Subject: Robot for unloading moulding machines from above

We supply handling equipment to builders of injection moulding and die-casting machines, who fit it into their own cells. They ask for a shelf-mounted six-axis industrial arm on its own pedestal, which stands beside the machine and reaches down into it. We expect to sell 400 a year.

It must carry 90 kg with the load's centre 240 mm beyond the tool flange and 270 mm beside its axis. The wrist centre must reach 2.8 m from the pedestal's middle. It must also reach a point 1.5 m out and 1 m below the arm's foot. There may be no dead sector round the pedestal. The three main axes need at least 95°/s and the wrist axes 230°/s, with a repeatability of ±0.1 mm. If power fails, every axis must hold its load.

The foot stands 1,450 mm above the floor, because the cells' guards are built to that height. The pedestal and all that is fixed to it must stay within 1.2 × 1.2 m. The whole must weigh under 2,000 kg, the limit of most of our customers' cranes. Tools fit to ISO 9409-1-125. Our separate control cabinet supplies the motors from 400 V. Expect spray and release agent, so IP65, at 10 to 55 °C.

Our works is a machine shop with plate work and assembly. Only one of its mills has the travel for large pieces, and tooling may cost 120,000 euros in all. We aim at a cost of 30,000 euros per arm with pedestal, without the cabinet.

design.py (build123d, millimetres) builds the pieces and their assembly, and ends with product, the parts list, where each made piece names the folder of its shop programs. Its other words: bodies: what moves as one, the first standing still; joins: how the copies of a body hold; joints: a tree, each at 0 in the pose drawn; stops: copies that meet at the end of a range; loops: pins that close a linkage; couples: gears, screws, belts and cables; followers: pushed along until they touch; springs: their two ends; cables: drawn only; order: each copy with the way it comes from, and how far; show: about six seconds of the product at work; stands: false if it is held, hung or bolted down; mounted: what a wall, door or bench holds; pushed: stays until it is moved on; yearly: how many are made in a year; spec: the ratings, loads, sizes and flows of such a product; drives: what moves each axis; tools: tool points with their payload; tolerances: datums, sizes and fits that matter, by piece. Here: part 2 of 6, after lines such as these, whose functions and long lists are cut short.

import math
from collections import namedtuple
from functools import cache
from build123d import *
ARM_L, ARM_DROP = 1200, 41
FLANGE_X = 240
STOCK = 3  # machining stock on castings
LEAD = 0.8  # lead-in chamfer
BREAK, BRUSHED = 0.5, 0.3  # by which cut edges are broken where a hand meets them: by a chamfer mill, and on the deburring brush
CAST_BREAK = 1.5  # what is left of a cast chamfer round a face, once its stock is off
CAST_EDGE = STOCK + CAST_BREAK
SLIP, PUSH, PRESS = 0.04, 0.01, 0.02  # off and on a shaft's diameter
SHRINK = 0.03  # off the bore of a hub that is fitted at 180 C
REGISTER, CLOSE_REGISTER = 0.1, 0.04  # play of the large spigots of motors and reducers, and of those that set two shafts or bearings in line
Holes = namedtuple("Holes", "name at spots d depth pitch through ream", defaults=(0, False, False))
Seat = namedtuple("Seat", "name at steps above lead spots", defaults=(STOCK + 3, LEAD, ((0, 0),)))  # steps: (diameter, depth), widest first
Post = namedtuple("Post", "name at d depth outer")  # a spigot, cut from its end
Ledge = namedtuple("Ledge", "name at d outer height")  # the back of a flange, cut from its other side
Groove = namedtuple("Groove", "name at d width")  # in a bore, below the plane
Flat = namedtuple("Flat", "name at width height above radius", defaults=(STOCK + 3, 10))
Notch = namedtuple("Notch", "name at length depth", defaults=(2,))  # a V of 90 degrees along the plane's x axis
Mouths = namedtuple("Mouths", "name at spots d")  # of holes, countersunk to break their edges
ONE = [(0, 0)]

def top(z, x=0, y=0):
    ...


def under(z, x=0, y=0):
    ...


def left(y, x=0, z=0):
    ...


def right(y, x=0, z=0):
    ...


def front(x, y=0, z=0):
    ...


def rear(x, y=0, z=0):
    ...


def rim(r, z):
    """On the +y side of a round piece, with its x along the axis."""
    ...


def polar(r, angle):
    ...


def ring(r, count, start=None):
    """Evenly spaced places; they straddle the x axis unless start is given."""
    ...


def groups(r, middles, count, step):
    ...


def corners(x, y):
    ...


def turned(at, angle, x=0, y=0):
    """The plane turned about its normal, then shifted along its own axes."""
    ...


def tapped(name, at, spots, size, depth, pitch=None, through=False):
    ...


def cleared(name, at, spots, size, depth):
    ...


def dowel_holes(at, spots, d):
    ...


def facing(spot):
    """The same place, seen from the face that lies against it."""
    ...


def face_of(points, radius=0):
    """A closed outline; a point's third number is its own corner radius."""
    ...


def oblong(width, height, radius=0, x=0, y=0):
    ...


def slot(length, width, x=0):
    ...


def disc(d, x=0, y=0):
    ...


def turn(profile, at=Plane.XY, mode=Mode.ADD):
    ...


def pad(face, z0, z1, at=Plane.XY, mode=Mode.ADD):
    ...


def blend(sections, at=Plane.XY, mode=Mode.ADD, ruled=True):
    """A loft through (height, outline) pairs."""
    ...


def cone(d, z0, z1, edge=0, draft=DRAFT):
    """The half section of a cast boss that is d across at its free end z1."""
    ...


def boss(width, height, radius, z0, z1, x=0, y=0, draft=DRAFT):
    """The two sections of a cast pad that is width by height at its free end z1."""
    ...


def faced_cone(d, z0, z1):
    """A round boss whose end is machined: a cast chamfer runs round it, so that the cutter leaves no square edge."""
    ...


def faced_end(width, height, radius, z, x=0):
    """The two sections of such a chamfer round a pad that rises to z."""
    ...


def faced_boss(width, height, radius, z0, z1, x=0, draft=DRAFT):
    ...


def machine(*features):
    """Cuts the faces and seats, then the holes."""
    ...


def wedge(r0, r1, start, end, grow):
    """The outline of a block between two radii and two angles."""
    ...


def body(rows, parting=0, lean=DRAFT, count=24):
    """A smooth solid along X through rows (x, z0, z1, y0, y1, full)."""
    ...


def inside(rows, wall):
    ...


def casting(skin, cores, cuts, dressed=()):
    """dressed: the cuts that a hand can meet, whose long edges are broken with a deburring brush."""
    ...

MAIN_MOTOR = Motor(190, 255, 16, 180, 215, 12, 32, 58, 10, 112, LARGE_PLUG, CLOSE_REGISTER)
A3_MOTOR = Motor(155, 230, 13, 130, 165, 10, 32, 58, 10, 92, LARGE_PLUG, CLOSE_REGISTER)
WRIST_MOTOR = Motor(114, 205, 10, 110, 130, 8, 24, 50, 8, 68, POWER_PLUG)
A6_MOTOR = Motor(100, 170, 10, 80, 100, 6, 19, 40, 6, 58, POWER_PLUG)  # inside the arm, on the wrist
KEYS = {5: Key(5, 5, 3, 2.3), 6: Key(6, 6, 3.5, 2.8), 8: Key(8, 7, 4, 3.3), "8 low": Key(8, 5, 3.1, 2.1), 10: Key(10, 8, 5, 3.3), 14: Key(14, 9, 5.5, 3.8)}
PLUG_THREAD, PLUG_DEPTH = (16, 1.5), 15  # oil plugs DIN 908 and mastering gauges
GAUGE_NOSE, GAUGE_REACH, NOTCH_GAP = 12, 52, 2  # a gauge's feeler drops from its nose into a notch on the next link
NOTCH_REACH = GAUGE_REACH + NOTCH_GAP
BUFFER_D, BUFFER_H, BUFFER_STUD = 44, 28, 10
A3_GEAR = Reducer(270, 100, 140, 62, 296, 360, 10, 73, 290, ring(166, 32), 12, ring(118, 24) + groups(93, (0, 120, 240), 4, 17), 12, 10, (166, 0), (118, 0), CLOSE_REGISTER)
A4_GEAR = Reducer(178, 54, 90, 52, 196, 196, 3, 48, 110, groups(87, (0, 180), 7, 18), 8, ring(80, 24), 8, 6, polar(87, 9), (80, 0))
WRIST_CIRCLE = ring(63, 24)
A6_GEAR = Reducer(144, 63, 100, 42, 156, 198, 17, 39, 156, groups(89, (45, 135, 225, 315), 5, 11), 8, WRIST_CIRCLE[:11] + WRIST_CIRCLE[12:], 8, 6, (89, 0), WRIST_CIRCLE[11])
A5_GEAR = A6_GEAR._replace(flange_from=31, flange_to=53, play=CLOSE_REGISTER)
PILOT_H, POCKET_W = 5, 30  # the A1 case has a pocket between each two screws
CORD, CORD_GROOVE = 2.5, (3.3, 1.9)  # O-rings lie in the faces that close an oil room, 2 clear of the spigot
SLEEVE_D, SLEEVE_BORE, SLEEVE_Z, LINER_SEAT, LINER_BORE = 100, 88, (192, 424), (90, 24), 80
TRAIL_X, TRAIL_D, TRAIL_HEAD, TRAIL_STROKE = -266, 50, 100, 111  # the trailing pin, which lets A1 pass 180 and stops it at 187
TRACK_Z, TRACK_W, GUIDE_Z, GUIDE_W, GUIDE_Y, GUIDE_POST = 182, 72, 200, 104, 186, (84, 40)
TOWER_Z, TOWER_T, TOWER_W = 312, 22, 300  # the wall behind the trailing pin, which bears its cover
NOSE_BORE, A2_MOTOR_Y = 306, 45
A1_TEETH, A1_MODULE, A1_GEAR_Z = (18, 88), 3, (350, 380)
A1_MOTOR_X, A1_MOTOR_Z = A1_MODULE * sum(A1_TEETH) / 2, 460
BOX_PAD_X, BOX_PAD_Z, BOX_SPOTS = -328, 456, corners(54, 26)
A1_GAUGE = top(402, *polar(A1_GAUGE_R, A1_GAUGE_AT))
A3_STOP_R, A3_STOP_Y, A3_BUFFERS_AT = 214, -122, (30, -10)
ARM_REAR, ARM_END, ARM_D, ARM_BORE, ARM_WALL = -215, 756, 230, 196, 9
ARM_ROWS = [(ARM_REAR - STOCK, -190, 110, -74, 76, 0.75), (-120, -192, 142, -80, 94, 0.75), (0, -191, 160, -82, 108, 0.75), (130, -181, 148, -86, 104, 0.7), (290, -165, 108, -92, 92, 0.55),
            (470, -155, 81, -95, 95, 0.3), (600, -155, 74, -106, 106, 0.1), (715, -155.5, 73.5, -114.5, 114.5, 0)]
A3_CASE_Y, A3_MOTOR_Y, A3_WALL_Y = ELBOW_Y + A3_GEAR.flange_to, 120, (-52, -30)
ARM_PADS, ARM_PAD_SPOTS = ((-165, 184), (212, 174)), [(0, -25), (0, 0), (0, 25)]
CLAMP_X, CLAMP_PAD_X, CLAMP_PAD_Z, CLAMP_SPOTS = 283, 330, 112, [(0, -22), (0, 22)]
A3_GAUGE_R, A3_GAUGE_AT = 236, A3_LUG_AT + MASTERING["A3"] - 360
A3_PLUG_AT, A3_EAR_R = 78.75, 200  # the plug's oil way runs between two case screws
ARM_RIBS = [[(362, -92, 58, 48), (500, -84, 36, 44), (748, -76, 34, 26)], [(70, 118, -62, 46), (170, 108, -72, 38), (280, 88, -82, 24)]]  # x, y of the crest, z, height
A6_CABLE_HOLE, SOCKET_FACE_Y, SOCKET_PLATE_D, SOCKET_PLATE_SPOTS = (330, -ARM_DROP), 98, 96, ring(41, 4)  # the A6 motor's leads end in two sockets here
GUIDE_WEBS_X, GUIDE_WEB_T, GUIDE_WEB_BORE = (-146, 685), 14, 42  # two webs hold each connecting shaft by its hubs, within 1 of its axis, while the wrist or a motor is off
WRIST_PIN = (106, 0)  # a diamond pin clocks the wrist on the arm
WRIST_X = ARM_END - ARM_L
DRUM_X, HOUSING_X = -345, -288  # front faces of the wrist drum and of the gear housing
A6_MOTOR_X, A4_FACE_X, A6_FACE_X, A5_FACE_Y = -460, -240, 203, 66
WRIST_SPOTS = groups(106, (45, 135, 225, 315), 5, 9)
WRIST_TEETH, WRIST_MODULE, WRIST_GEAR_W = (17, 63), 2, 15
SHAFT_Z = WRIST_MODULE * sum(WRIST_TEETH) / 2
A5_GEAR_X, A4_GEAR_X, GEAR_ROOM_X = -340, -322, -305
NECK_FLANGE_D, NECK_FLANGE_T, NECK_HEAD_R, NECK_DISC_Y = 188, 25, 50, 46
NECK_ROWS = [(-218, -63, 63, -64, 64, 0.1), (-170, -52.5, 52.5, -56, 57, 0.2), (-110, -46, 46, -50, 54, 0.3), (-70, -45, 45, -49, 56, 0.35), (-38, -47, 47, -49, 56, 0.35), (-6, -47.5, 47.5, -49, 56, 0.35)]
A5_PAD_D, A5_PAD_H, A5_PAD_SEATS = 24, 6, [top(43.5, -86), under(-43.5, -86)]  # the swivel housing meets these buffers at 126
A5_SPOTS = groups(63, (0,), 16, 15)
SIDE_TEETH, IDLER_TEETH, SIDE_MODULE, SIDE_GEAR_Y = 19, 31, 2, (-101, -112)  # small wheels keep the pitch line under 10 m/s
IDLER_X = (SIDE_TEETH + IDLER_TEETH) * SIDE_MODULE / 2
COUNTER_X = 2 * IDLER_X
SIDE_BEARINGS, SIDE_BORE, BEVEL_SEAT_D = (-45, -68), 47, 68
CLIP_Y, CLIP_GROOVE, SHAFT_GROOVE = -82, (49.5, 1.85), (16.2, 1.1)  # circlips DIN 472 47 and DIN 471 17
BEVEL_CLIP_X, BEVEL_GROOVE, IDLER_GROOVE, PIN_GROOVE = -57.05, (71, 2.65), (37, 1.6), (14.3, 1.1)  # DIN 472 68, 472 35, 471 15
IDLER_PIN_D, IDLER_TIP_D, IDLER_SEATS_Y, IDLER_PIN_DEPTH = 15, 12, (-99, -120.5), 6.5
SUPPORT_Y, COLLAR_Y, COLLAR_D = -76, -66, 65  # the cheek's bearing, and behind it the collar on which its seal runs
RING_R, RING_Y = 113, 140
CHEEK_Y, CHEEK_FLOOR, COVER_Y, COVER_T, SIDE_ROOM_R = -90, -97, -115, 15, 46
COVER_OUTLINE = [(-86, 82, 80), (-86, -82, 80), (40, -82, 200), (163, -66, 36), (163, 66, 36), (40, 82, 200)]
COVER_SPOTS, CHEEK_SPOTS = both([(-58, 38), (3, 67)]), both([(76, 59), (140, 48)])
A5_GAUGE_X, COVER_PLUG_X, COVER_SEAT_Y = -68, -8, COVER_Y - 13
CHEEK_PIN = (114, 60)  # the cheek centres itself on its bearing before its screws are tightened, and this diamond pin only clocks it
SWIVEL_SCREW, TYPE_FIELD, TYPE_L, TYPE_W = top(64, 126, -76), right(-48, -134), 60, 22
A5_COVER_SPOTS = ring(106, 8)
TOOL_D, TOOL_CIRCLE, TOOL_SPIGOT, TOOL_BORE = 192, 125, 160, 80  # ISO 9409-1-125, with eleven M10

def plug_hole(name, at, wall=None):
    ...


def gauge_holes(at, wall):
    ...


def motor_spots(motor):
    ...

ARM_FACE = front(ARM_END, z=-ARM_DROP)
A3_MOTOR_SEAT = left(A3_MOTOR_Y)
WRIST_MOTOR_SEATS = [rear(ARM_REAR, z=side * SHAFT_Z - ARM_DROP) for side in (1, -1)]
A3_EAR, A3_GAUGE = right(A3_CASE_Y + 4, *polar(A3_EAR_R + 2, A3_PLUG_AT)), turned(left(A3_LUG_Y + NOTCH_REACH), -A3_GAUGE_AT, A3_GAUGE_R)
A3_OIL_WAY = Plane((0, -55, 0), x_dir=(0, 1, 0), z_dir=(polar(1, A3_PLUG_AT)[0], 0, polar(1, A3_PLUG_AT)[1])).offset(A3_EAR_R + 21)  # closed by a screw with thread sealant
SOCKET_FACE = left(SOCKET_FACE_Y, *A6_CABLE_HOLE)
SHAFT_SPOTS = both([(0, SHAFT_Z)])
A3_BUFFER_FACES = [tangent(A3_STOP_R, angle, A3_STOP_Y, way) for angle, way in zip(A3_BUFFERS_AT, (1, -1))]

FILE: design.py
@cache
def arm_skin():
    with BuildPart() as skin:
        add(body(ARM_ROWS, lean=3, count=22))
        chamfer(skin.faces().sort_by(Axis.X)[0].edges(), CAST_EDGE)
        turn([(0, ARM_END - 50), (ARM_D / 2, ARM_END - 50, CAST_BREAK), (ARM_D / 2, ARM_END - CAST_BREAK), (ARM_D / 2 - CAST_EDGE, ARM_END + STOCK), (0, ARM_END + STOCK)], front(0, z=-ARM_DROP))
        turn([(0, 0), (184, 0), (180, -A3_CASE_Y - CAST_BREAK), (180 - CAST_EDGE, -A3_CASE_Y + STOCK), (0, -A3_CASE_Y + STOCK)], right(0))
        blend(faced_boss(172, 172, 30, 40, A3_MOTOR_Y + STOCK, draft=14), left(0))
        for x, z in ARM_PADS:
            blend([(100, oblong(56, 76, 26, x)), (z - 22, oblong(38, 78, 18, x)), *faced_end(36, 78, 17, z + STOCK, x)])
        blend(faced_boss(44, 84, 12, 60, CLAMP_PAD_Z + STOCK, CLAMP_PAD_X, draft=0))
        turn(faced_cone(SOCKET_PLATE_D + 2 * CAST_BREAK, -30, STOCK), SOCKET_FACE)
        for rib in ARM_RIBS:
            blend([(x, oblong(abs(y) - 20, height, 8, (y + math.copysign(20, y)) / 2, z)) for x, y, z, height in rib], front(0))
        for angle, reach in ((A3_GAUGE_AT, A3_GAUGE_R), (A3_PLUG_AT, A3_EAR_R)):
            blend(boss(reach - 124, 44, 18, 0, -A3_CASE_Y - 2, reach / 2 + 82), turned(right(0), angle))
        blend([(y, wedge(A3_STOP_R - 13, A3_STOP_R + 24, *A3_BUFFERS_AT[::-1], grow)) for y, grow in ((0, 7), (-A3_STOP_Y + 24, 2))], right(0))  # carries the A3 buffers
    return skin.part


@cache
def arm_cores():
    with BuildPart() as room:
        add(body([(ARM_REAR + 20, -181, 107, -66, 70, 0.75), *inside(ARM_ROWS[1:-1], ARM_WALL), (ARM_END - 76, -146, 64, -103, 103, 0), (ARM_END - 38, -138, 56, -96, 96, 0)], lean=3, count=20))
        turn(cone(370, 120, -A3_WALL_Y[1]), right(0), Mode.SUBTRACT)
        blend(boss(168, 168, 30, 140, A3_MOTOR_Y - 26), left(0), Mode.SUBTRACT)
        pad(disc(ARM_BORE - 2 * STOCK), -50, 60, ARM_FACE)
        pad([disc(50, 0, side * SHAFT_Z) for side in (1, -1)], -100, 60, ARM_FACE)  # room for the front couplings
        turn(cone(110, 60, A3_MOTOR_Y + 50), left(0))
        turn(cone(64, 50, 140), left(0, *A6_CABLE_HOLE))
        for seat in WRIST_MOTOR_SEATS:
            pad(disc(60), -30, 50, seat)
        with BuildPart(mode=Mode.SUBTRACT):  # the guide webs; the A6 motor passes between the front ones
            for x, height, shift in zip(GUIDE_WEBS_X, (60, 70), (0, 8)):
                for side in (1, -1):
                    at = front(x, z=side * SHAFT_Z - ARM_DROP)
                    pad(oblong(240, height, y=side * shift), 0, GUIDE_WEB_T, at)
                    turn([(0, 0), (GUIDE_WEB_BORE / 2 + 3, 0), (GUIDE_WEB_BORE / 2 - STOCK, 8), (GUIDE_WEB_BORE / 2 - STOCK, GUIDE_WEB_T), (0, GUIDE_WEB_T)], at, Mode.SUBTRACT)
    with BuildPart() as pocket:
        turn(cone(A3_GEAR.spigot_d - 10, 130, -A3_WALL_Y[0], 5), right(0))
    with BuildPart() as scoop:  # the mastering probe goes on here
        pad(oblong(60, 54, 18, 14), 0, 90, A3_GAUGE)
    return [room.part, pocket.part, scoop.part]


ARM_CUTS = [Seat("A3 seat", right(A3_CASE_Y), [(366, 0), (A3_GEAR.spigot_d, 29)]),
            Seat("A3 seal", right(A3_WALL_Y[0]), [(52 + 2 * LEAD, 0), (52, 8), (44, 26)], above=2),
            Seat("A3 motor seat", A3_MOTOR_SEAT, [(240, 0), (A3_MOTOR.spigot, 4)]),
            Seat("wrist seat", ARM_FACE, [(240, 0), (ARM_BORE, 9)]),
            Flat("rear face", rear(ARM_REAR, z=-ARM_DROP), 176, 330),
            *(Seat("wrist motor seat", seat, [(WRIST_MOTOR.spigot + 2 * LEAD, 0), (WRIST_MOTOR.spigot, 4)]) for seat in WRIST_MOTOR_SEATS),
            *(Seat(f"{name} shaft guides", at, [(GUIDE_WEB_BORE, GUIDE_WEB_T + 1)], above=1, spots=SHAFT_SPOTS)
              for name, at in (("rear", rear(GUIDE_WEBS_X[0], z=-ARM_DROP)), ("front", front(GUIDE_WEBS_X[1] + GUIDE_WEB_T, z=-ARM_DROP)))),
            Seat("socket face", SOCKET_FACE, [(SOCKET_PLATE_D + 8, 0)]), tapped("socket plate screws", SOCKET_FACE, SOCKET_PLATE_SPOTS, 5, 9), dowel_holes(ARM_FACE, [WRIST_PIN], 6),
            *(Flat("load pad", left(-42, x, z + 11), 62, 22, 84) for x, z in ARM_PADS),
            *(Flat("buffer face", turned(right(A3_STOP_Y + 24), angle, A3_STOP_R + 6, side * 11), 72, 22, 56) for angle, side in zip(A3_BUFFERS_AT, (1, -1))),
            *(tapped("buffer stud", face, ONE, BUFFER_STUD, 18) for face in A3_BUFFER_FACES),
            Seat("plug seat", A3_EAR, [(28, 0)]), plug_hole("oil plug", A3_EAR), *gauge_holes(A3_GAUGE, 36), dowel_holes(right(A3_CASE_Y), facing(A3_GEAR.case_pin), A3_GEAR.dowel),
            Holes("oil way", A3_EAR, ONE, 8, 27), Holes("oil way", A3_OIL_WAY, ONE, 8, 84), tapped("oil way screw", A3_OIL_WAY, ONE, 10, 14),
            Flat("clamp face", left(-45, CLAMP_PAD_X, CLAMP_PAD_Z + 11), 66, 22, 90),
            tapped("A3 case screws", right(A3_CASE_Y), A3_GEAR.case_spots, 12, 30),
            tapped("A3 motor screws", A3_MOTOR_SEAT, motor_spots(A3_MOTOR), 10, 38, through=True),
            tapped("wrist screws", ARM_FACE, WRIST_SPOTS, 8, 26),
            *(tapped("wrist motor screws", seat, motor_spots(WRIST_MOTOR), 8, 20, through=True) for seat in WRIST_MOTOR_SEATS),
            *(cut for x, z in ARM_PADS for cut in (tapped("load screws", top(z, x), ARM_PAD_SPOTS, 8, 16), Mouths("load screw mouths", top(z, x), ARM_PAD_SPOTS, 8))),
            tapped("clamp screws", top(CLAMP_PAD_Z, CLAMP_PAD_X), CLAMP_SPOTS, 6, 12)]


def make_arm():
    with BuildPart() as arm:
        casting(arm_skin(), arm_cores(), ARM_CUTS)
    return arm.part


A5_NOTCH = right(COVER_SEAT_Y + NOTCH_REACH, A5_GAUGE_X)


@cache
def neck_skin():
    with BuildPart() as skin:
        add(body(NECK_ROWS, count=10))
        turn([(0, -STOCK), (NECK_FLANGE_D / 2, -STOCK), (NECK_FLANGE_D / 2, NECK_FLANGE_T - CAST_BREAK), (NECK_FLANGE_D / 2 - 2 * CAST_BREAK, NECK_FLANGE_T + CAST_BREAK), (0, NECK_FLANGE_T + 13)], front(A4_FACE_X))
        turn([(0, -86 - STOCK), (COLLAR_D / 2 + STOCK, -86 - STOCK), (COLLAR_D / 2 + STOCK, -64), (NECK_HEAD_R - 2, -62, 8), (NECK_HEAD_R, NECK_DISC_Y - 3.5), (73, NECK_DISC_Y - 1.5), (73, A5_FACE_Y + STOCK), (0, A5_FACE_Y + STOCK)], left(0))
        turn(cone(20, -34, STOCK, draft=3), A5_NOTCH)
        blend([(44, oblong(62, 46, 16, -198)), (62, oblong(50, 34, 15, -198)), (67, oblong(42, 24, 10, -198))], right(0))
    return skin.part


@cache
def neck_cores():
    with BuildPart() as room:
        turn([(0, A4_FACE_X - 40), (40, A4_FACE_X - 40), (40, -200), (36, -130), (36, -71), (32.5, -66), (32.5, -42), (40, -42), (40, 0), (0, 0)], front(0))
        turn([(0, -118), (18, -118), (18, -40), (40, -38), (41, 10), (41, A5_FACE_Y + 40), (0, A5_FACE_Y + 40)], left(0))
    return [room.part]


NECK_SCREWS = cleared("A4 carrier screws", front(A4_FACE_X + NECK_FLANGE_T), A4_GEAR.carrier_spots, 8, NECK_FLANGE_T)
NECK_A5_SCREWS = cleared("A5 carrier screws", right(NECK_DISC_Y), A5_SPOTS, 8, A5_FACE_Y - NECK_DISC_Y)
NECK_CUTS = [Seat("A4 seat", rear(A4_FACE_X), [(196, 0), (A4_GEAR.pilot_d, PILOT_H + 1)]),
             Seat("A5 seat", left(A5_FACE_Y), [(152, 0), (A5_GEAR.pilot_d, PILOT_H + 1)]),
             Seat("cross shaft seats", right(-86), [(72, 0), (SIDE_BORE, 41), (44, 52)]),
             Post("bearing spigot", right(-86), 60, 10, 84), Post("seal collar", right(SUPPORT_Y), COLLAR_D, COLLAR_Y - SUPPORT_Y, 84),
             Groove("circlip groove", right(CLIP_Y - CLIP_GROOVE[1]), *CLIP_GROOVE),
             Seat("bevel bearing seat", rear(-66), [(BEVEL_SEAT_D, 21)], lead=0),  # the core leaves a cone that leads the bearing in
             Groove("bevel circlip groove", rear(BEVEL_CLIP_X - BEVEL_GROOVE[1]), *BEVEL_GROOVE),
             Seat("notch face", A5_NOTCH, [(26, 0)]), Notch("A5 notch", A5_NOTCH, 26), Notch("A4 notch", top(NECK_FLANGE_D / 2, A4_FACE_X + NECK_FLANGE_T / 2), 40),
             dowel_holes(rear(A4_FACE_X), facing(A4_GEAR.carrier_pin), A4_GEAR.dowel), dowel_holes(left(A5_FACE_Y), facing(A5_GEAR.carrier_pin), A5_GEAR.dowel),
             *(Seat(f"{side} buffer seat", at, [(A5_PAD_D, 0)]) for side, at in zip(("upper", "lower"), A5_PAD_SEATS)),
             Flat("type plate field", TYPE_FIELD, TYPE_L, TYPE_W, 10, 4), Ledge("screw face", front(A4_FACE_X + NECK_FLANGE_T), 142, 200, 8),
             Seat("screw seats", right(NECK_DISC_Y), [(16, 0)], spots=A5_SPOTS),
             NECK_SCREWS, NECK_A5_SCREWS]


def make_wrist_neck():
    with BuildPart() as neck:
        casting(neck_skin(), neck_cores(), NECK_CUTS)
        # the long edges of the type plate's field are brushed
        rim = [min((p for p, _ in neck_skin().find_intersection_points(Axis((TYPE_FIELD.origin.X + k * (TYPE_L / 2 - 2), 0, TYPE_W / 2), (0, -1, 0)))), key=lambda p: p.Y) for k in (-1, 0, 1)]
        blend([(p.X, face_of([(p.Y + BRUSHED, p.Z), (p.Y - 1, p.Z + BRUSHED + 1), (p.Y - 1, -p.Z - BRUSHED - 1), (p.Y + BRUSHED, -p.Z)])) for p in rim], front(0), Mode.SUBTRACT)
    return neck.part


A6_CASE_X, A5_CASE_Y = A6_FACE_X - A6_GEAR.flange_to, A5_FACE_Y + A5_GEAR.flange_from


def cover_face(less=0):
    return face_of([(x - math.copysign(less, x) * (abs(x) > 50), y - math.copysign(less, y), r - less) for x, y, r in COVER_OUTLINE])


@cache
def swivel_skin():
    with BuildPart() as skin:
        turn([(0, 74), (20, 74, 20), (94, 132, 20), (100, 142, 14), (100, A6_CASE_X + STOCK), (0, A6_CASE_X + STOCK)], front(0))
        turn([(0, 58), (96, 69, 3), (99, 80), (RING_R, 90, 10), (RING_R, RING_Y + STOCK), (0, RING_Y + STOCK)], left(0))
        add(body([(40, -102, 102, 72, 136, 0.5), (85, -90, 90, 58, 130, 0.2), (125, -72, 72, 30, 112, 0.1), (158, -50, 50, 20, 86, 0.1)], 84, count=10))
        turn([(0, -70), (31, -70), (31, 10, 10), (0, 10)], left(0, COUNTER_X))
        blend([(y, face_of([(60, 74 - less, 8), (57, 0), (60, less - 74, 8), (162, less - 64, 30 - less / 2), (164, 0), (162, 64 - less, 30 - less / 2)])) for y, less in ((58, 48), (62, 14), (68, 0), (-CHEEK_Y + STOCK, 0))], right(0))
        pad(oblong(400, 400), -CHEEK_Y + STOCK, 120, right(0), Mode.SUBTRACT)
    return skin.part


@cache
def swivel_cores():
    with BuildPart() as room:
        turn([(0, 82), (18, 84), (32, 110), (72, 138), (75, 138), (75, A6_CASE_X + 40), (0, A6_CASE_X + 40)], front(0))
        turn(cone(36, -110, 0), left(0, COUNTER_X))
    with BuildPart() as ring_room:  # for the neck and the A5 reducer
        turn([(0, -120), (71.5, -120), (71.5, -8), (76, -4), (76, 69), (75, 69), (75, A5_CASE_Y + STOCK), (96, A5_CASE_Y + STOCK), (96, RING_Y + 30), (0, RING_Y + 30)], left(0))
        pad(oblong(200, 200, x=-60), -130, 50, left(0), Mode.SUBTRACT)
    return [room.part, ring_room.part]


SWIVEL_CUTS = [Seat("A6 seat", front(A6_CASE_X), [(208, 0), (A6_GEAR.spigot_d, 25)]),
               Seat("A5 seat", left(RING_Y), [(234, 0), (199, RING_Y - A5_CASE_Y), (A5_GEAR.body_d, RING_Y - 66)]),
               Flat("cheek face", right(CHEEK_Y, 110), 132, 164, 14),
               Seat("counter shaft seats", right(CHEEK_Y, COUNTER_X), [(SIDE_BORE + 2 * LEAD, 0), (SIDE_BORE, 45), (44, 80)]),
               Groove("circlip groove", right(CLIP_Y - CLIP_GROOVE[1], COUNTER_X), *CLIP_GROOVE),
               tapped("A6 case screws", front(A6_CASE_X), A6_GEAR.case_spots, 8, 20), dowel_holes(front(A6_CASE_X), facing(A6_GEAR.case_pin), A6_GEAR.dowel)._replace(name="A6 dowel"),
               tapped("A5 case screws", left(A5_CASE_Y), A5_GEAR.case_spots, 8, 20), dowel_holes(left(A5_CASE_Y), facing(A5_GEAR.case_pin), A5_GEAR.dowel)._replace(name="A5 dowel"),
               tapped("A5 cover screws", left(RING_Y), A5_COVER_SPOTS, 5, 12),
               dowel_holes(right(CHEEK_Y), [CHEEK_PIN], 6), Seat("option seat", SWIVEL_SCREW, [(15, 0)], above=8), tapped("option screw", SWIVEL_SCREW, ONE, 8, 12),
               tapped("cheek screws", right(CHEEK_Y), CHEEK_SPOTS, 6, 16)]


def make_swivel_housing():
    with BuildPart() as swivel:
        casting(swivel_skin(), swivel_cores(), SWIVEL_CUTS)
    return swivel.part


# The wrist is one oil room, with plugs in the drum and the cover and a lip seal on each shaft that leaves it; its flat joints get liquid gasket
def gear_room_face(r):
    return slot(COUNTER_X + 2 * r, 2 * r, COUNTER_X / 2)


@cache
def cheek_skin():
    with BuildPart() as skin:
        blend([(-CHEEK_Y - STOCK, cover_face(0.5)), (-CHEEK_FLOOR, cover_face()), (-COVER_Y + STOCK, cover_face(0.5))], right(0))
        turn(cone(94, -CHEEK_Y, 64, 4), right(0))
        blend([(-CHEEK_FLOOR, gear_room_face(SIDE_ROOM_R)), (-COVER_Y + STOCK + 1, gear_room_face(SIDE_ROOM_R + 1))], right(0), Mode.SUBTRACT)
        turn(cone(24, -CHEEK_FLOOR, -IDLER_SEATS_Y[0] + STOCK), right(0, IDLER_X))
        turn(cone(66, 50, 86, 3), right(0), Mode.SUBTRACT)
    return skin.part


CHEEK_CUTS = [Flat("cover face", right(COVER_Y, 40), 276, 188),
              Flat("swivel face", left(CHEEK_Y, 116), 128, 200),
              Seat("seal and bearing seats", left(COLLAR_Y), [(104, 0), (80 - PRESS, 9), (78 - PRESS, 20.2), (72, 22)]),
              Seat("shaft holes", right(CHEEK_FLOOR), [(34, 11)], spots=[(0, 0), (COUNTER_X, 0)]),
              Seat("idler pin seat", right(IDLER_SEATS_Y[0], IDLER_X), [(30, 0), (IDLER_PIN_D, IDLER_PIN_DEPTH + 0.5)]),
              Holes("gauge's way", right(COVER_Y, A5_GAUGE_X), ONE, GAUGE_NOSE + 1, CHEEK_Y - COVER_Y + STOCK, through=True),
              Holes("dowels", right(COVER_Y), [CHEEK_PIN], 6, CHEEK_Y - COVER_Y, through=True, ream=True),
              cleared("cheek screws", right(COVER_Y), CHEEK_SPOTS, 6, CHEEK_Y - COVER_Y),
              tapped("cover screws", right(COVER_Y), COVER_SPOTS, 6, 16)]


def make_gear_cheek():
    with BuildPart() as cheek:
        casting(cheek_skin(), [], CHEEK_CUTS)
    return cheek.part


@cache
def cover_skin():
    with BuildPart() as skin:
        blend([(-COVER_Y + h, cover_face(less)) for h, less in ((-STOCK, 0.5), (5, 0), (10.5, 3), (13.5, 8), (COVER_T, 16))], right(0))
        blend([(-COVER_Y - STOCK - 1, gear_room_face(SIDE_ROOM_R)), (-COVER_Y + 5, gear_room_face(SIDE_ROOM_R - 4))], right(0), Mode.SUBTRACT)
    return skin.part


COVER_HEADS, COVER_PLUG_FACE, COVER_PLUGS = right(COVER_Y - 7), right(COVER_SEAT_Y), [(A5_GAUGE_X, 0), (COVER_PLUG_X, 0)]

COVER_CUTS = [Flat("joint face", left(COVER_Y, 40), 276, 188), Seat("idler pin seat", left(IDLER_SEATS_Y[1], IDLER_X), [(24, 0), (IDLER_TIP_D, IDLER_PIN_DEPTH)], above=2),
              Seat("screw pockets", COVER_HEADS, [(17, 0)], above=10, spots=COVER_SPOTS + CHEEK_SPOTS),
              Seat("plug seats", COVER_PLUG_FACE, [(24, 0)], above=6, spots=COVER_PLUGS),
              cleared("cover screws", COVER_HEADS, COVER_SPOTS + CHEEK_SPOTS, 6, 7),
              tapped("gauge and oil plug", COVER_PLUG_FACE, COVER_PLUGS, PLUG_THREAD[0], 13, PLUG_THREAD[1], True)]


def make_wrist_cover():
    with BuildPart() as cover:
        casting(cover_skin(), [], COVER_CUTS)
    return cover.part


# resolver box: z = 0 on the column's pad, x across the column, y downward
BOX_W, BOX_H, BOX_D, BOX_WALL, BOX_FLOOR, BOX_DROP = 190, 146, 82, 4, 7, 26
BOX_LID_SPOTS = [(x, y + BOX_DROP) for x, y in corners(87, 65)]
BOARD_W, BOARD_H, BOARD_T, BOARD_Z = 150, 100, 1.6, 26
BOARD_HOLES, BOARD_CORNER, NOTCH_W, NOTCH_Y = corners(70, 45), 3, 48, -4  # the leads come up through the notch
BOARD_OUTLINE = [(side * x, y) for side in (1, -1) for x, y in [(NOTCH_W / 2, NOTCH_Y), (NOTCH_W / 2, -BOARD_H / 2), (BOARD_W / 2, -BOARD_H / 2), (BOARD_W / 2, BOARD_H / 2)][::side]]
RESOLVER_SOCKETS, DATA_SOCKET = [(side * 58, y) for side in (1, -1) for y in (-34, -22, -10)], (0, 43)
PROBE_SOCKET, BOX_SIDE, BOX_SIDE_SPOTS = (62, 1), front(BOX_W / 2, z=48), [(11, 0), (51, 0)]  # the mastering probe's socket and a spare way
BOX_WAYS = [(8, 0, 14), *((7, side * x, y) for side in (1, -1) for x, y in ((10, -12), (14, -2), (12, 8)))]  # the leads in the floor's grommet: diameter, x, y
BOARD_SPOTS = [(x, y + BOX_DROP) for x, y in BOARD_HOLES]


@cache
def box_skin():
    with BuildPart() as skin:
        blend([(z, oblong(BOX_W + grow, BOX_H + grow, 9, y=BOX_DROP)) for z, grow in ((-STOCK, 2.5), (BOX_FLOOR, 3), (BOX_D + STOCK, 0))])
        with BuildPart(mode=Mode.SUBTRACT):
            blend(boss(BOX_W - 2 * BOX_WALL - 3, BOX_H - 2 * BOX_WALL - 3, 6, BOX_D + STOCK + 1, BOX_FLOOR, y=BOX_DROP, draft=1.2))
            for x, y in BOX_LID_SPOTS:
                turn(cone(12, 0, BOX_D + 10, draft=1.2), top(0, x, y), Mode.SUBTRACT)
            for x, y in BOARD_SPOTS:
                turn(cone(10, 0, BOARD_Z + STOCK), top(0, x, y), Mode.SUBTRACT)
    return skin.part


BOX_CUTS = [Flat("back", under(0, y=BOX_DROP), BOX_W + 24, BOX_H + 24), Flat("rim", top(BOX_D, y=BOX_DROP), BOX_W + 24, BOX_H + 24),
            Seat("board posts", top(BOARD_Z), [(13, 0)], spots=BOARD_SPOTS), Seat("cable hole", under(0), [(44, 9)]),
            Seat("socket seats", BOX_SIDE, [(24, 0)], spots=BOX_SIDE_SPOTS), tapped("socket threads", BOX_SIDE, BOX_SIDE_SPOTS, 16, 6, 1.5, True),
            cleared("box screws", top(BOX_FLOOR), BOX_SPOTS, 6, BOX_FLOOR), tapped("lid screws", top(BOX_D), BOX_LID_SPOTS, 5, 12), tapped("board screws", top(BOARD_Z), BOARD_SPOTS, 3, 9)]


def make_resolver_box():
    with BuildPart() as box:
        casting(box_skin(), [], BOX_CUTS)
    return box.part


def make_resolver_board():
    with BuildPart() as board:
        pad(face_of(BOARD_OUTLINE, BOARD_CORNER), 0, BOARD_T)
        pad([disc(3.2, x, y) for x, y in BOARD_HOLES], 0, BOARD_T, mode=Mode.SUBTRACT)
    return board.part


# ================================================================ turned pieces
# outer and inner: the first z, then (diameter, next z) for each step
Round = namedtuple("Round", "outer inner edge", defaults=(None, 0.5))
Keyway = namedtuple("Keyway", "key d z0 z1")
Teeth = namedtuple("Teeth", "module count z0 z1")
BACKLASH, SHIM = 0.05, 0.5  # the flanks are ground after hardening; a shim, picked at assembly, sets each mitre pair


def contour(steps, edge, sign):
    """The (radius, z) outline of a stepped shaft (sign 1) or bore (sign -1), with its free edges broken."""
    z, points = steps[0], []
    sizes, ends = [d for d, _ in steps[1:]], [steps[0], *(end for _, end in steps[1:])]
    edges = [{CORD_GROOVE[0]: 0.2, SHAFT_GROOVE[1]: 0, IDLER_GROOVE[1]: 0}.get(round(b - a, 2), edge) for a, b in zip(ends, ends[1:])]  # grooves for rings keep their edges
    for k, (d, end) in enumerate(steps[1:]):
        r = d / 2
        first, last = ((min(edges[j], abs(d - sizes[j]) / 2) * (sign * (d - sizes[j]) > 0.2) if 0 <= j < len(sizes) else edge) * (d > 0) for j in (k - 1, k + 1))
        points += [(r - sign * first, z), (r, z + first), (r, end - last), (r - sign * last, end)]
        z = end
    return [p for p, q in zip(points, [None, *points]) if q is None or math.dist(p, q) > 1e-6]


def cord_groove(d, z):
    return round(d) - 2 * CORD_GROOVE[1], z + CORD_GROOVE[0]


def half_section(shape):
    outer = contour(shape.outer, shape.edge, 1)
    inner = contour(shape.inner, shape.edge, -1) if shape.inner else [(0, outer[0][1]), (0, outer[-1][1])]
    return outer + inner[::-1]


def key_plane(way):
    """The floor of a keyway on the +x side of a shaft."""
    return Plane((way.d / 2 - way.key.shaft, 0, (way.z0 + way.z1) / 2), x_dir=(0, 0, 1), z_dir=(1, 0, 0))


def shaft_keyways(*ways):
    for way in ways:
        pad(slot(way.z1 - way.z0, way.key.width), 0, way.key.height, key_plane(way), Mode.SUBTRACT)


def hub_keyways(*ways):
    for way in ways:
        reach = way.d / 2 + way.key.hub
        pad(oblong(reach, way.key.width, 0, reach / 2), way.z0, way.z1, mode=Mode.SUBTRACT)


def fitted_key(way):
    pad(slot(way.z1 - way.z0, way.key.width), 0, way.key.height, key_plane(way))


def tip_d(teeth):
    return teeth.module * (teeth.count + 2)


def gap_flank(module, count, backlash, points=5):
    """One involute flank of a tooth gap, as (radius, half angle), from the root out past the tip."""
    pitch, pressure = module * count / 2, math.radians(20)
    base, root, tip = pitch * math.cos(pressure), pitch - 1.25 * module, pitch + 1.15 * module
    involute = lambda r: math.tan(a := math.acos(min(base / r, 1))) - a
    low = max(base, root)
    radii = [low + (tip - low) * (k / (points - 1)) ** 1.5 for k in range(points)]
    return [(r, math.degrees((math.pi * module / 4 + backlash / 2) / pitch + involute(r) - involute(pitch))) for r in [root] * (root < base) + radii]


def cut_teeth(teeth, backlash=BACKLASH, mode=Mode.SUBTRACT):
    """Involute teeth, each flank drawn as one arc; a tooth stands on +x. Added, the gaps are the teeth of a spline's hub."""
    flank = gap_flank(teeth.module, teeth.count, backlash)
    a, b = ([Vector(*polar(r, side * half)) for r, half in flank] for side in (1, -1))
    k = len(flank) - 5
    edges = [*(Edge.make_three_point_arc(*side[k::2]) for side in (a, b)), Edge.make_line(a[0], b[0]), Edge.make_line(a[-1], b[-1]), *(Edge.make_line(*side[:2]) for side in (a, b) if k)]
    gap = Face(Wire(edges))
    pad([gap.moved(Rot(0, 0, 360 * (k + 0.5) / teeth.count)) for k in range(teeth.count)], teeth.z0, teeth.z1, mode=mode)


def geared(shape, teeth, hub=(), shaft=()):
    turn(half_section(shape))
    cut_teeth(teeth)
    hub_keyways(*hub)
    shaft_keyways(*shaft)


# ---------------------------------------------------------------- main drives
A1_SLEEVE = Round([SLEEVE_Z[0], (SLEEVE_D + 4 * PRESS, 219), (SLEEVE_D + 8, 223), (SLEEVE_D - 0.2, SLEEVE_Z[1])], [SLEEVE_Z[0], (SLEEVE_BORE, SLEEVE_Z[1] - LINER_SEAT[1]), (LINER_SEAT[0], SLEEVE_Z[1])], 1)
# the liner keeps the leads off the steel, and its flange roofs the gap over the sleeve seal
A1_LINER = Round([SLEEVE_Z[0] - 8, (SLEEVE_BORE - 2, SLEEVE_Z[1] - LINER_SEAT[1] + 2), (LINER_SEAT[0] + 0.1, SLEEVE_Z[1]), (114, SLEEVE_Z[1] + 8)], [SLEEVE_Z[0] - 8, (LINER_BORE, SLEEVE_Z[1] + 8)], 1.5)
CENTRE_TEETH = Teeth(A1_MODULE, A1_TEETH[1], A1_GEAR_Z[0] + 1, A1_GEAR_Z[1] - 1)
CENTRE_GEAR = Round([CENTRE_TEETH.z0, (tip_d(CENTRE_TEETH), CENTRE_TEETH.z1)], [CENTRE_TEETH.z0, (150 - SHRINK, CENTRE_TEETH.z1)], 1)
CENTRE_KEYWAY = Keyway(KEYS[14], 150, CENTRE_TEETH.z0, CENTRE_TEETH.z1)
SOCKET_D, SOCKET_L, SOCKET_GAP = 62, 60, 5  # the end of a pinion or input shaft that sits on the motor's shaft; a lip seal runs on it


def socket(z, fit=-SHRINK):
    """The bore and keyway for a main motor whose flange is at z; the keyway runs out in a groove."""
    d, end = MAIN_MOTOR.shaft_d, z - 49
    return [(d + fit, end - 5), (d + 8, end), (d + fit, z - SOCKET_GAP)], Keyway(KEYS[10], d, end, z - SOCKET_GAP)


A1_SCREW_Z = A1_GEAR_Z[0] + 13
A1_PINION_TEETH = Teeth(A1_MODULE, A1_TEETH[0], *A1_GEAR_Z)
A1_PINION = Round([A1_GEAR_Z[0], (tip_d(A1_PINION_TEETH), A1_GEAR_Z[1]), (46, A1_GEAR_Z[1] + 23), (SOCKET_D, A1_MOTOR_Z - SOCKET_GAP)],
                  [A1_GEAR_Z[0], (20, A1_SCREW_Z), (0, A1_MOTOR_Z - MAIN_MOTOR.shaft_l), *socket(A1_MOTOR_Z, SLIP)[0]], 1)
A1_PINION_CUTS = [cleared("pinion screw", under(A1_SCREW_Z), ONE, 12, A1_MOTOR_Z - MAIN_MOTOR.shaft_l - A1_SCREW_Z)]
# Each input shaft ends in a hardened spline that runs in oil, at 10 MPa under the motor's peak. Its play lets it stand 0.11 off the sun's axis,
# where the two spigots and their seats add up to 0.09. It is 5 smaller than the A3 seal, so a motor comes out with its shaft.
INPUT_D, SPLINE_D, SPLINE_PLAY, SPLINE_L, SPLINE_NECK = 35, 29.7, 0.24, 26, (24, 16)
A2_SPLINE, A3_SPLINE = (Teeth(1.25, 22, end, end + SPLINE_L) for end in (-108, -100))
A2_INPUT, A3_INPUT = (Round([t.z0, (SPLINE_D, t.z1), (SPLINE_NECK[0], t.z1 + SPLINE_NECK[1]), (INPUT_D, z - SOCKET_L - 10), (SOCKET_D, z - SOCKET_GAP)], [t.z0, (0, z - SOCKET_L), *socket(z)[0]], 1)
                      for t, z in ((A2_SPLINE, A2_MOTOR_Y), (A3_SPLINE, A3_MOTOR_Y)))
# Pushed at its worst angle, the pin would jam on its wide head only above a friction of 0.34; coated with PTFE, in a greased track, it has 0.15 at most.
TRAILING_PIN = Round([TRACK_Z, (TRAIL_HEAD, GUIDE_Z - 0.5), (TRAIL_D, 288)], None, 1)


def make_trailing_pin():
    with BuildPart() as pin:
        turn(half_section(TRAILING_PIN))
    return pin.part


NOTCH_PIN_H = A1_GAUGE.origin.Z - NOTCH_REACH - TOWER_Z - 6
NOTCH_PIN, NOTCH_PIN_CUTS = Round([-6, (12 + 2 * PRESS, 0), (20, NOTCH_PIN_H)]), [Notch("mastering notch", top(NOTCH_PIN_H), 28)]


def make_notch_pin():
    with BuildPart() as pin:
        turn(half_section(NOTCH_PIN))
        machine(*NOTCH_PIN_CUTS)
    return pin.part


def make_a1_sleeve():
    with BuildPart() as sleeve:
        turn(half_section(A1_SLEEVE))
    return sleeve.part


def make_a1_liner():
    with BuildPart() as liner:
        turn(half_section(A1_LINER))
    return liner.part


def make_a1_centre_gear():
    with BuildPart() as gear:
        geared(CENTRE_GEAR, CENTRE_TEETH, [CENTRE_KEYWAY])
    return gear.part


def make_a1_pinion():
    with BuildPart() as pinion:
        geared(A1_PINION, A1_PINION_TEETH, [socket(A1_MOTOR_Z)[1]])
        machine(*A1_PINION_CUTS)
    return pinion.part


def make_a2_input_shaft():
    with BuildPart() as shaft:
        geared(A2_INPUT, A2_SPLINE, [socket(A2_MOTOR_Y)[1]])
    return shaft.part


def make_a3_input_shaft():
    with BuildPart() as shaft:
        geared(A3_INPUT, A3_SPLINE, [socket(A3_MOTOR_Y)[1]])
    return shaft.part


# ---------------------------------------------------------------- wrist drives: z runs along the arm from the wrist's centre
HUB_D, HUB_L, JAW_GAP, TAIL_D = 40, 25, 16, 19  # jaw couplings, size 19
TAIL_X, PINION_REAR_X = -478, -436
MOTOR_END_X = ARM_REAR - ARM_L + WRIST_MOTOR.shaft_l
# Hinged in its two couplings, 871 apart, a connecting shaft first whirls above 6500 rpm; it runs at 5100 at most. The jaws let the arm grow with heat.
STUB_ENDS, TUBE_D, TUBE_WALL, STUB_L = (MOTOR_END_X + JAW_GAP, TAIL_X - JAW_GAP), 38, 1.5, HUB_L + 4
TUBE_X = (STUB_ENDS[0] + STUB_L, STUB_ENDS[1] - STUB_L)
STUB = Round([0, (TAIL_D + PRESS, HUB_L), (TUBE_D, STUB_L), (TUBE_D - 2 * TUBE_WALL - 0.2, STUB_L + 12)])
STUB_KEYWAY, TAIL_KEYWAY = (Keyway(KEYS[6], TAIL_D, z + 1.5, z + 23.5) for z in (0, TAIL_X))
A4_PINION_TEETH, A5_PINION_TEETH = (Teeth(WRIST_MODULE, WRIST_TEETH[0], x - 0.5, x + WRIST_GEAR_W + 0.5) for x in (A4_GEAR_X, A5_GEAR_X))
A4_PINION, A5_PINION = (Round([TAIL_X, (TAIL_D + PRESS, TAIL_X + HUB_L), (20 + PUSH, PINION_REAR_X + 12), (25, t.z0), (tip_d(t), t.z1), (25, GEAR_ROOM_X), (20 + PUSH, GEAR_ROOM_X + 12)])
                        for t in (A4_PINION_TEETH, A5_PINION_TEETH))
TAIL_THREAD = tapped("draw screw", under(TAIL_X), ONE, 8, 16)  # a screw in it draws the rear bearing and the coupling hub on, so that no force goes through the front bearing
A4_WHEEL_TEETH, A5_WHEEL_TEETH = (Teeth(WRIST_MODULE, WRIST_TEETH[1], x, x + WRIST_GEAR_W) for x in (A4_GEAR_X, A5_GEAR_X))
A4_WHEEL = Round([A4_GEAR_X, (tip_d(A4_WHEEL_TEETH), A4_WHEEL_TEETH.z1)], [A4_GEAR_X, (50 - SHRINK, A4_WHEEL_TEETH.z1)])
A5_WHEEL = Round([DRUM_X, (35, DRUM_X + 1), (42, A5_GEAR_X), (tip_d(A5_WHEEL_TEETH), A5_WHEEL_TEETH.z1)], [DRUM_X, (30 - SHRINK, A5_WHEEL_TEETH.z1)], 0.3)
A4_WHEEL_KEYWAY, A5_WHEEL_KEYWAY = Keyway(KEYS["8 low"], 50, A4_GEAR_X, A4_WHEEL_TEETH.z1), Keyway(KEYS["8 low"], 30, DRUM_X, A5_WHEEL_TEETH.z1)
HOLLOW_REAR_X, INNER_REAR_X, MITRE_HUB_END = DRUM_X - 9, DRUM_X - 22, 74  # the rear bearings float; both shafts are located at their mitres
HOLLOW_SHAFT = Round([HOLLOW_REAR_X, (30 + PUSH, A5_WHEEL_TEETH.z1), (32, -MITRE_HUB_END), (30 + PUSH, -40)], [HOLLOW_REAR_X, (20, -40)], 0.3)
HOLLOW_KEYWAYS = [Keyway(KEYS["8 low"], 30, z, z + length) for z, length in ((DRUM_X + 1, 18), (1 - MITRE_HUB_END, 32))]
# The 6805 locates the inner shaft both ways: its inner ring lies between the mitre and a washer, its outer ring between the recess's floor and a snap ring.
INNER_WASHER_X = (-39, -38)
INNER_D, INNER_X, SMALL_KEY_L = 15, (A6_MOTOR_X + A6_MOTOR.shaft_l + JAW_GAP, -17), 18
INNER_SHAFT = Round([INNER_X[0], (INNER_D + PUSH, INNER_REAR_X + 9), (17, INNER_WASHER_X[0]), (INNER_D + PUSH, INNER_X[1])], None, 0.3)
INNER_KEYWAYS = [Keyway(KEYS[5], INNER_D, z, z + SMALL_KEY_L) for z in (INNER_X[0] + 3, INNER_X[1] - 19.5)]
SIDE_HUB_Y = 88
SIDE_SHAFT = Round([17, (15 + PUSH, 38 + SHIM), (20 + PUSH, -SIDE_BEARINGS[0] + 14), (25, -SIDE_BEARINGS[1]), (20 + PUSH, SIDE_HUB_Y), (17 + PUSH, -SIDE_GEAR_Y[1]),
                    (SHAFT_GROOVE[0], SHAFT_GROOVE[1] - SIDE_GEAR_Y[1]), (17 + PUSH, 2.6 - SIDE_GEAR_Y[1])])
SIDE_KEYWAYS = [Keyway(KEYS[5], d, z, z + SMALL_KEY_L) for d, z in ((15, 18.5), (17, SIDE_HUB_Y + 3))]
SIDE_GEAR_TEETH, IDLER_GEAR_TEETH = (Teeth(SIDE_MODULE, count, -SIDE_GEAR_Y[0], -SIDE_GEAR_Y[1]) for count in (SIDE_TEETH, IDLER_TEETH))
SIDE_GEAR = Round([SIDE_HUB_Y, (30, SIDE_GEAR_TEETH.z0), (tip_d(SIDE_GEAR_TEETH), SIDE_GEAR_TEETH.z1)], [SIDE_HUB_Y, (17 - PRESS, SIDE_GEAR_TEETH.z1)])
SIDE_GEAR_KEYWAY = Keyway(KEYS[5], 17, SIDE_HUB_Y, SIDE_GEAR_TEETH.z1)
IDLER_Z, IDLER_BORE = (IDLER_GEAR_TEETH.z0, IDLER_GEAR_TEETH.z1), 35 - PRESS
IDLER_GEAR = Round([IDLER_Z[0] - 1.5, (46, IDLER_Z[0]), (tip_d(IDLER_GEAR_TEETH), IDLER_Z[1]), (46, IDLER_Z[1] + 5)],
                   [IDLER_Z[0] - 1.5, (31, IDLER_Z[0]), (IDLER_BORE, IDLER_Z[1]), (IDLER_GROOVE[0], IDLER_Z[1] + IDLER_GROOVE[1]), (IDLER_BORE, IDLER_Z[1] + 5)], 0.3)
# The idler's bearing has C3 clearance, and only its outer ring, which turns under the load, is tight.
IDLER_PIN = Round([-IDLER_SEATS_Y[0] - IDLER_PIN_DEPTH, (IDLER_PIN_D + 2 * PRESS, -IDLER_SEATS_Y[0]), (19, IDLER_Z[0]), (IDLER_PIN_D, IDLER_Z[1]),
                   (PIN_GROOVE[0], IDLER_Z[1] + PIN_GROOVE[1]), (IDLER_PIN_D, IDLER_Z[1] + 5), (IDLER_TIP_D - SLIP, IDLER_PIN_DEPTH - IDLER_SEATS_Y[1] - 0.5)])


def make_connecting_tube():
    with BuildPart() as tube:
        pad(disc(TUBE_D) - disc(TUBE_D - 2 * TUBE_WALL), *TUBE_X)
    return tube.part


def make_shaft_stub():
    with BuildPart() as stub:
        turn(half_section(STUB))
        shaft_keyways(STUB_KEYWAY)
    return stub.part


def make_a4_pinion_shaft():
    with BuildPart() as shaft:
        geared(A4_PINION, A4_PINION_TEETH, shaft=[TAIL_KEYWAY])
        machine(TAIL_THREAD)
    return shaft.part


def make_a5_pinion_shaft():
    with BuildPart() as shaft:
        geared(A5_PINION, A5_PINION_TEETH, shaft=[TAIL_KEYWAY])
        machine(TAIL_THREAD)
    return shaft.part


def make_a4_gear():
    with BuildPart() as gear:
        geared(A4_WHEEL, A4_WHEEL_TEETH, [A4_WHEEL_KEYWAY])
    return gear.part


def make_a5_gear():
    with BuildPart() as gear:
        geared(A5_WHEEL, A5_WHEEL_TEETH, [A5_WHEEL_KEYWAY])
    return gear.part


def make_hollow_shaft():
    with BuildPart() as shaft:
        turn(half_section(HOLLOW_SHAFT))
        shaft_keyways(*HOLLOW_KEYWAYS)
    return shaft.part


def make_inner_shaft():
    with BuildPart() as shaft:
        turn(half_section(INNER_SHAFT))
        shaft_keyways(*INNER_KEYWAYS)
    return shaft.part


def make_side_shaft():
    with BuildPart() as shaft:
        turn(half_section(SIDE_SHAFT))
        shaft_keyways(*SIDE_KEYWAYS)
    return shaft.part


def make_side_gear():
    with BuildPart() as gear:
        geared(SIDE_GEAR, SIDE_GEAR_TEETH, [SIDE_GEAR_KEYWAY])
    return gear.part


def make_idler_gear():
    with BuildPart() as gear:
        geared(IDLER_GEAR, IDLER_GEAR_TEETH)
    return gear.part


def make_idler_pin():
    with BuildPart() as pin:
        turn(half_section(IDLER_PIN))
    return pin.part


# ---------------------------------------------------------------- wrist housings and flange
WRIST_PINS, DRUM_SPOTS = ring(104, 2, 0), groups(88, (90, 270), 2, 44)
SPIGOT_X, DRUM_HEADS_X, PINION_SEAT_D = WRIST_X - 6, DRUM_X - 35, 42 - PUSH
DRUM = Round([A6_MOTOR_X, (112, SPIGOT_X), (ARM_BORE - CLOSE_REGISTER, WRIST_X), (ARM_D, DRUM_X)],
             [A6_MOTOR_X, (A6_MOTOR.spigot, A6_MOTOR_X + 4), (66, INNER_REAR_X - 10), (22, INNER_REAR_X - 8), (26 - PRESS, INNER_REAR_X - 0.5), (32, INNER_REAR_X + 9.5),
              (42, HOLLOW_REAR_X - 0.5), (47, DRUM_X)], LEAD)
DRUM_PLUGS = [left(ARM_D / 2 - 1, z=-395), right(1 - ARM_D / 2, z=-412), right(1 - ARM_D / 2, z=-378)]  # they open into the pinions' tunnels
DRUM_CUTS = [Holes("pinion tunnels", top(DRUM_X), SHAFT_SPOTS, 25, DRUM_X - SPIGOT_X, through=True),
             Seat("pinion seats", top(DRUM_X), [(42.4 + 2 * LEAD, 0), (42.4, DRUM_X - PINION_REAR_X - 13), (PINION_SEAT_D, DRUM_X - PINION_REAR_X + 0.2),
                                                (30.4, DRUM_X - PINION_REAR_X + 1), (30 - PRESS, DRUM_X - WRIST_X)], above=1, spots=SHAFT_SPOTS),
             dowel_holes(top(DRUM_X), WRIST_PINS, 6), dowel_holes(under(WRIST_X), facing(WRIST_PIN), 6)._replace(name="clocking pin"), cleared("wrist screws", top(DRUM_X), WRIST_SPOTS, 8, DRUM_X - WRIST_X),
             *(Flat("pocket", under(DRUM_X - 26, side * 69), 44, 70, DRUM_X - 25 - A6_MOTOR_X, 20) for side in (1, -1)),
             Seat("screw pockets", under(DRUM_HEADS_X), [(12, 0)], above=DRUM_HEADS_X - SPIGOT_X + 1, spots=DRUM_SPOTS), cleared("drum screws", under(DRUM_HEADS_X), DRUM_SPOTS, 6, DRUM_X - DRUM_HEADS_X),
             tapped("A6 motor screws", under(A6_MOTOR_X), motor_spots(A6_MOTOR), 6, 14),
             *(cut for side, at in zip(("upper", "lower", "lower"), DRUM_PLUGS) for cut in (Seat(f"{side} plug seat", at, [(24, 0)], above=2), plug_hole(f"{side} oil plug", at, 15)))]
GEAR_HOUSING = Round([DRUM_X, (ARM_D, HOUSING_X)], [DRUM_X, (140, GEAR_ROOM_X), (A4_GEAR.spigot_d, HOUSING_X)], LEAD)
A4_HEADS = under(HOUSING_X - 20)
GEAR_HOUSING_CUTS = [Seat("pinion pockets", under(DRUM_X), [(42.4 + 2 * LEAD, 0), (42.4, GEAR_ROOM_X - DRUM_X + 1), (PINION_SEAT_D, GEAR_ROOM_X - DRUM_X + 12), (34, GEAR_ROOM_X - DRUM_X + 13)], above=1, spots=SHAFT_SPOTS),
                     Seat("screw pockets", A4_HEADS, [(15, 0)], above=A4_HEADS.origin.Z - DRUM_X + 1, spots=A4_GEAR.case_spots),
                     cleared("wrist screws", under(DRUM_X), WRIST_SPOTS, 8, HOUSING_X - DRUM_X), cleared("A4 case screws", A4_HEADS, A4_GEAR.case_spots, 8, 20),
                     dowel_holes(under(DRUM_X), WRIST_PINS, 6), tapped("drum screws", under(DRUM_X), DRUM_SPOTS, 6, 17),
                     dowel_holes(top(HOUSING_X), facing(A4_GEAR.case_pin), A4_GEAR.dowel)._replace(name="A4 dowel")]
A5_COVER = Round([RING_Y - 4, (199 - REGISTER, RING_Y), (2 * RING_R, RING_Y + 6), (196, RING_Y + 13)], [RING_Y - 4, (184, RING_Y + 6), (0, RING_Y + 13)], 2)
A5_COVER_CUTS = [cleared("cover screws", top(RING_Y + 6), A5_COVER_SPOTS, 5, 6), plug_hole("way to the reducer's own plug", top(RING_Y + 13), 7)]
TOOL_FLANGE = Round([A6_FACE_X, (TOOL_D, A6_FACE_X + 13), (TOOL_D - 3, FLANGE_X - 4), (TOOL_SPIGOT - SLIP, FLANGE_X)],
                    [A6_FACE_X, (A6_GEAR.pilot_d, A6_FACE_X + PILOT_H + 1), (50, FLANGE_X - 8), (TOOL_BORE, FLANGE_X)], 1)
FLANGE_HEADS, FLANGE_SPOTS, TOOL_SPOTS = top(FLANGE_X - 12), WRIST_CIRCLE[::2], ring(TOOL_CIRCLE / 2, 12, 22.5)
FLANGE_POCKET_D, TOOL_SCREW = 14.5, 10
TOOL_FLANGE_CUTS = [Seat("screw pockets", FLANGE_HEADS, [(FLANGE_POCKET_D, 0)], above=13, spots=FLANGE_SPOTS), cleared("carrier screws", FLANGE_HEADS, FLANGE_SPOTS, 8, FLANGE_X - 12 - A6_FACE_X),
                    tapped("tool screws", top(FLANGE_X), TOOL_SPOTS[1:], TOOL_SCREW, 18), Holes("tool pin", top(FLANGE_X), TOOL_SPOTS[:1], TOOL_SCREW, 12, ream=True),
                    Mouths("pocket mouths", top(FLANGE_X), FLANGE_SPOTS, FLANGE_POCKET_D), Mouths("tool hole mouths", top(FLANGE_X), TOOL_SPOTS, TOOL_SCREW),
                    dowel_holes(under(A6_FACE_X), facing(A6_GEAR.carrier_pin), A6_GEAR.dowel), Notch("A6 notch", rim(TOOL_D / 2, (A6_FACE_X + FLANGE_X) / 2), FLANGE_X - A6_FACE_X + 8)]


def make_wrist_drum():
    with BuildPart() as drum:
        turn(half_section(DRUM))
        machine(*DRUM_CUTS)
    return drum.part


def make_wrist_gear_housing():
    with BuildPart() as housing:
        turn(half_section(GEAR_HOUSING))
        machine(*GEAR_HOUSING_CUTS)
    return housing.part


def make_a5_cover():
    with BuildPart() as cover:
        turn(half_section(A5_COVER))
        machine(*A5_COVER_CUTS)
    return cover.part


def make_tool_flange():
    with BuildPart() as flange:
        turn(half_section(TOOL_FLANGE))
        machine(*TOOL_FLANGE_CUTS)
    return flange.part


# ---------------------------------------------------------------- counterbalance: z runs along the rod from the rear pivot
# With the link arm level, oil at 150 bar on the rod side pulls 22 kN and takes 4.6 kNm off A2. Each thread is tightened to 30 kN by its flats or pin holes, with thread lock.
EYE_D, EYE_W, EYE_FLAT, EYE_BORE, EYE_THREAD, BARREL_THREAD, PISTON_THREAD = 114, 47.6, 54, 62, (20, 1.5), (54, 1.5), (18, 1.5)
STUD_Z = (EYE_FLAT - 22.5, EYE_FLAT - 3)  # the thread in an eye
PIN_L, PIN_HOLES = 126, [(0, 12), (0, -12)]
SQUEEZE = 0.65  # by which the rod's and the piston's seal are drawn into what they run on
BORE_D, BARREL_D, BARREL_SPIGOT, BARREL_Z, ROD_D, ROD_L = 50, 66, 65, (62, 574), 25, 660
BLOCK_Z, BLOCK_W, BLOCK_X = (556, 604), 76, (-85, 150)
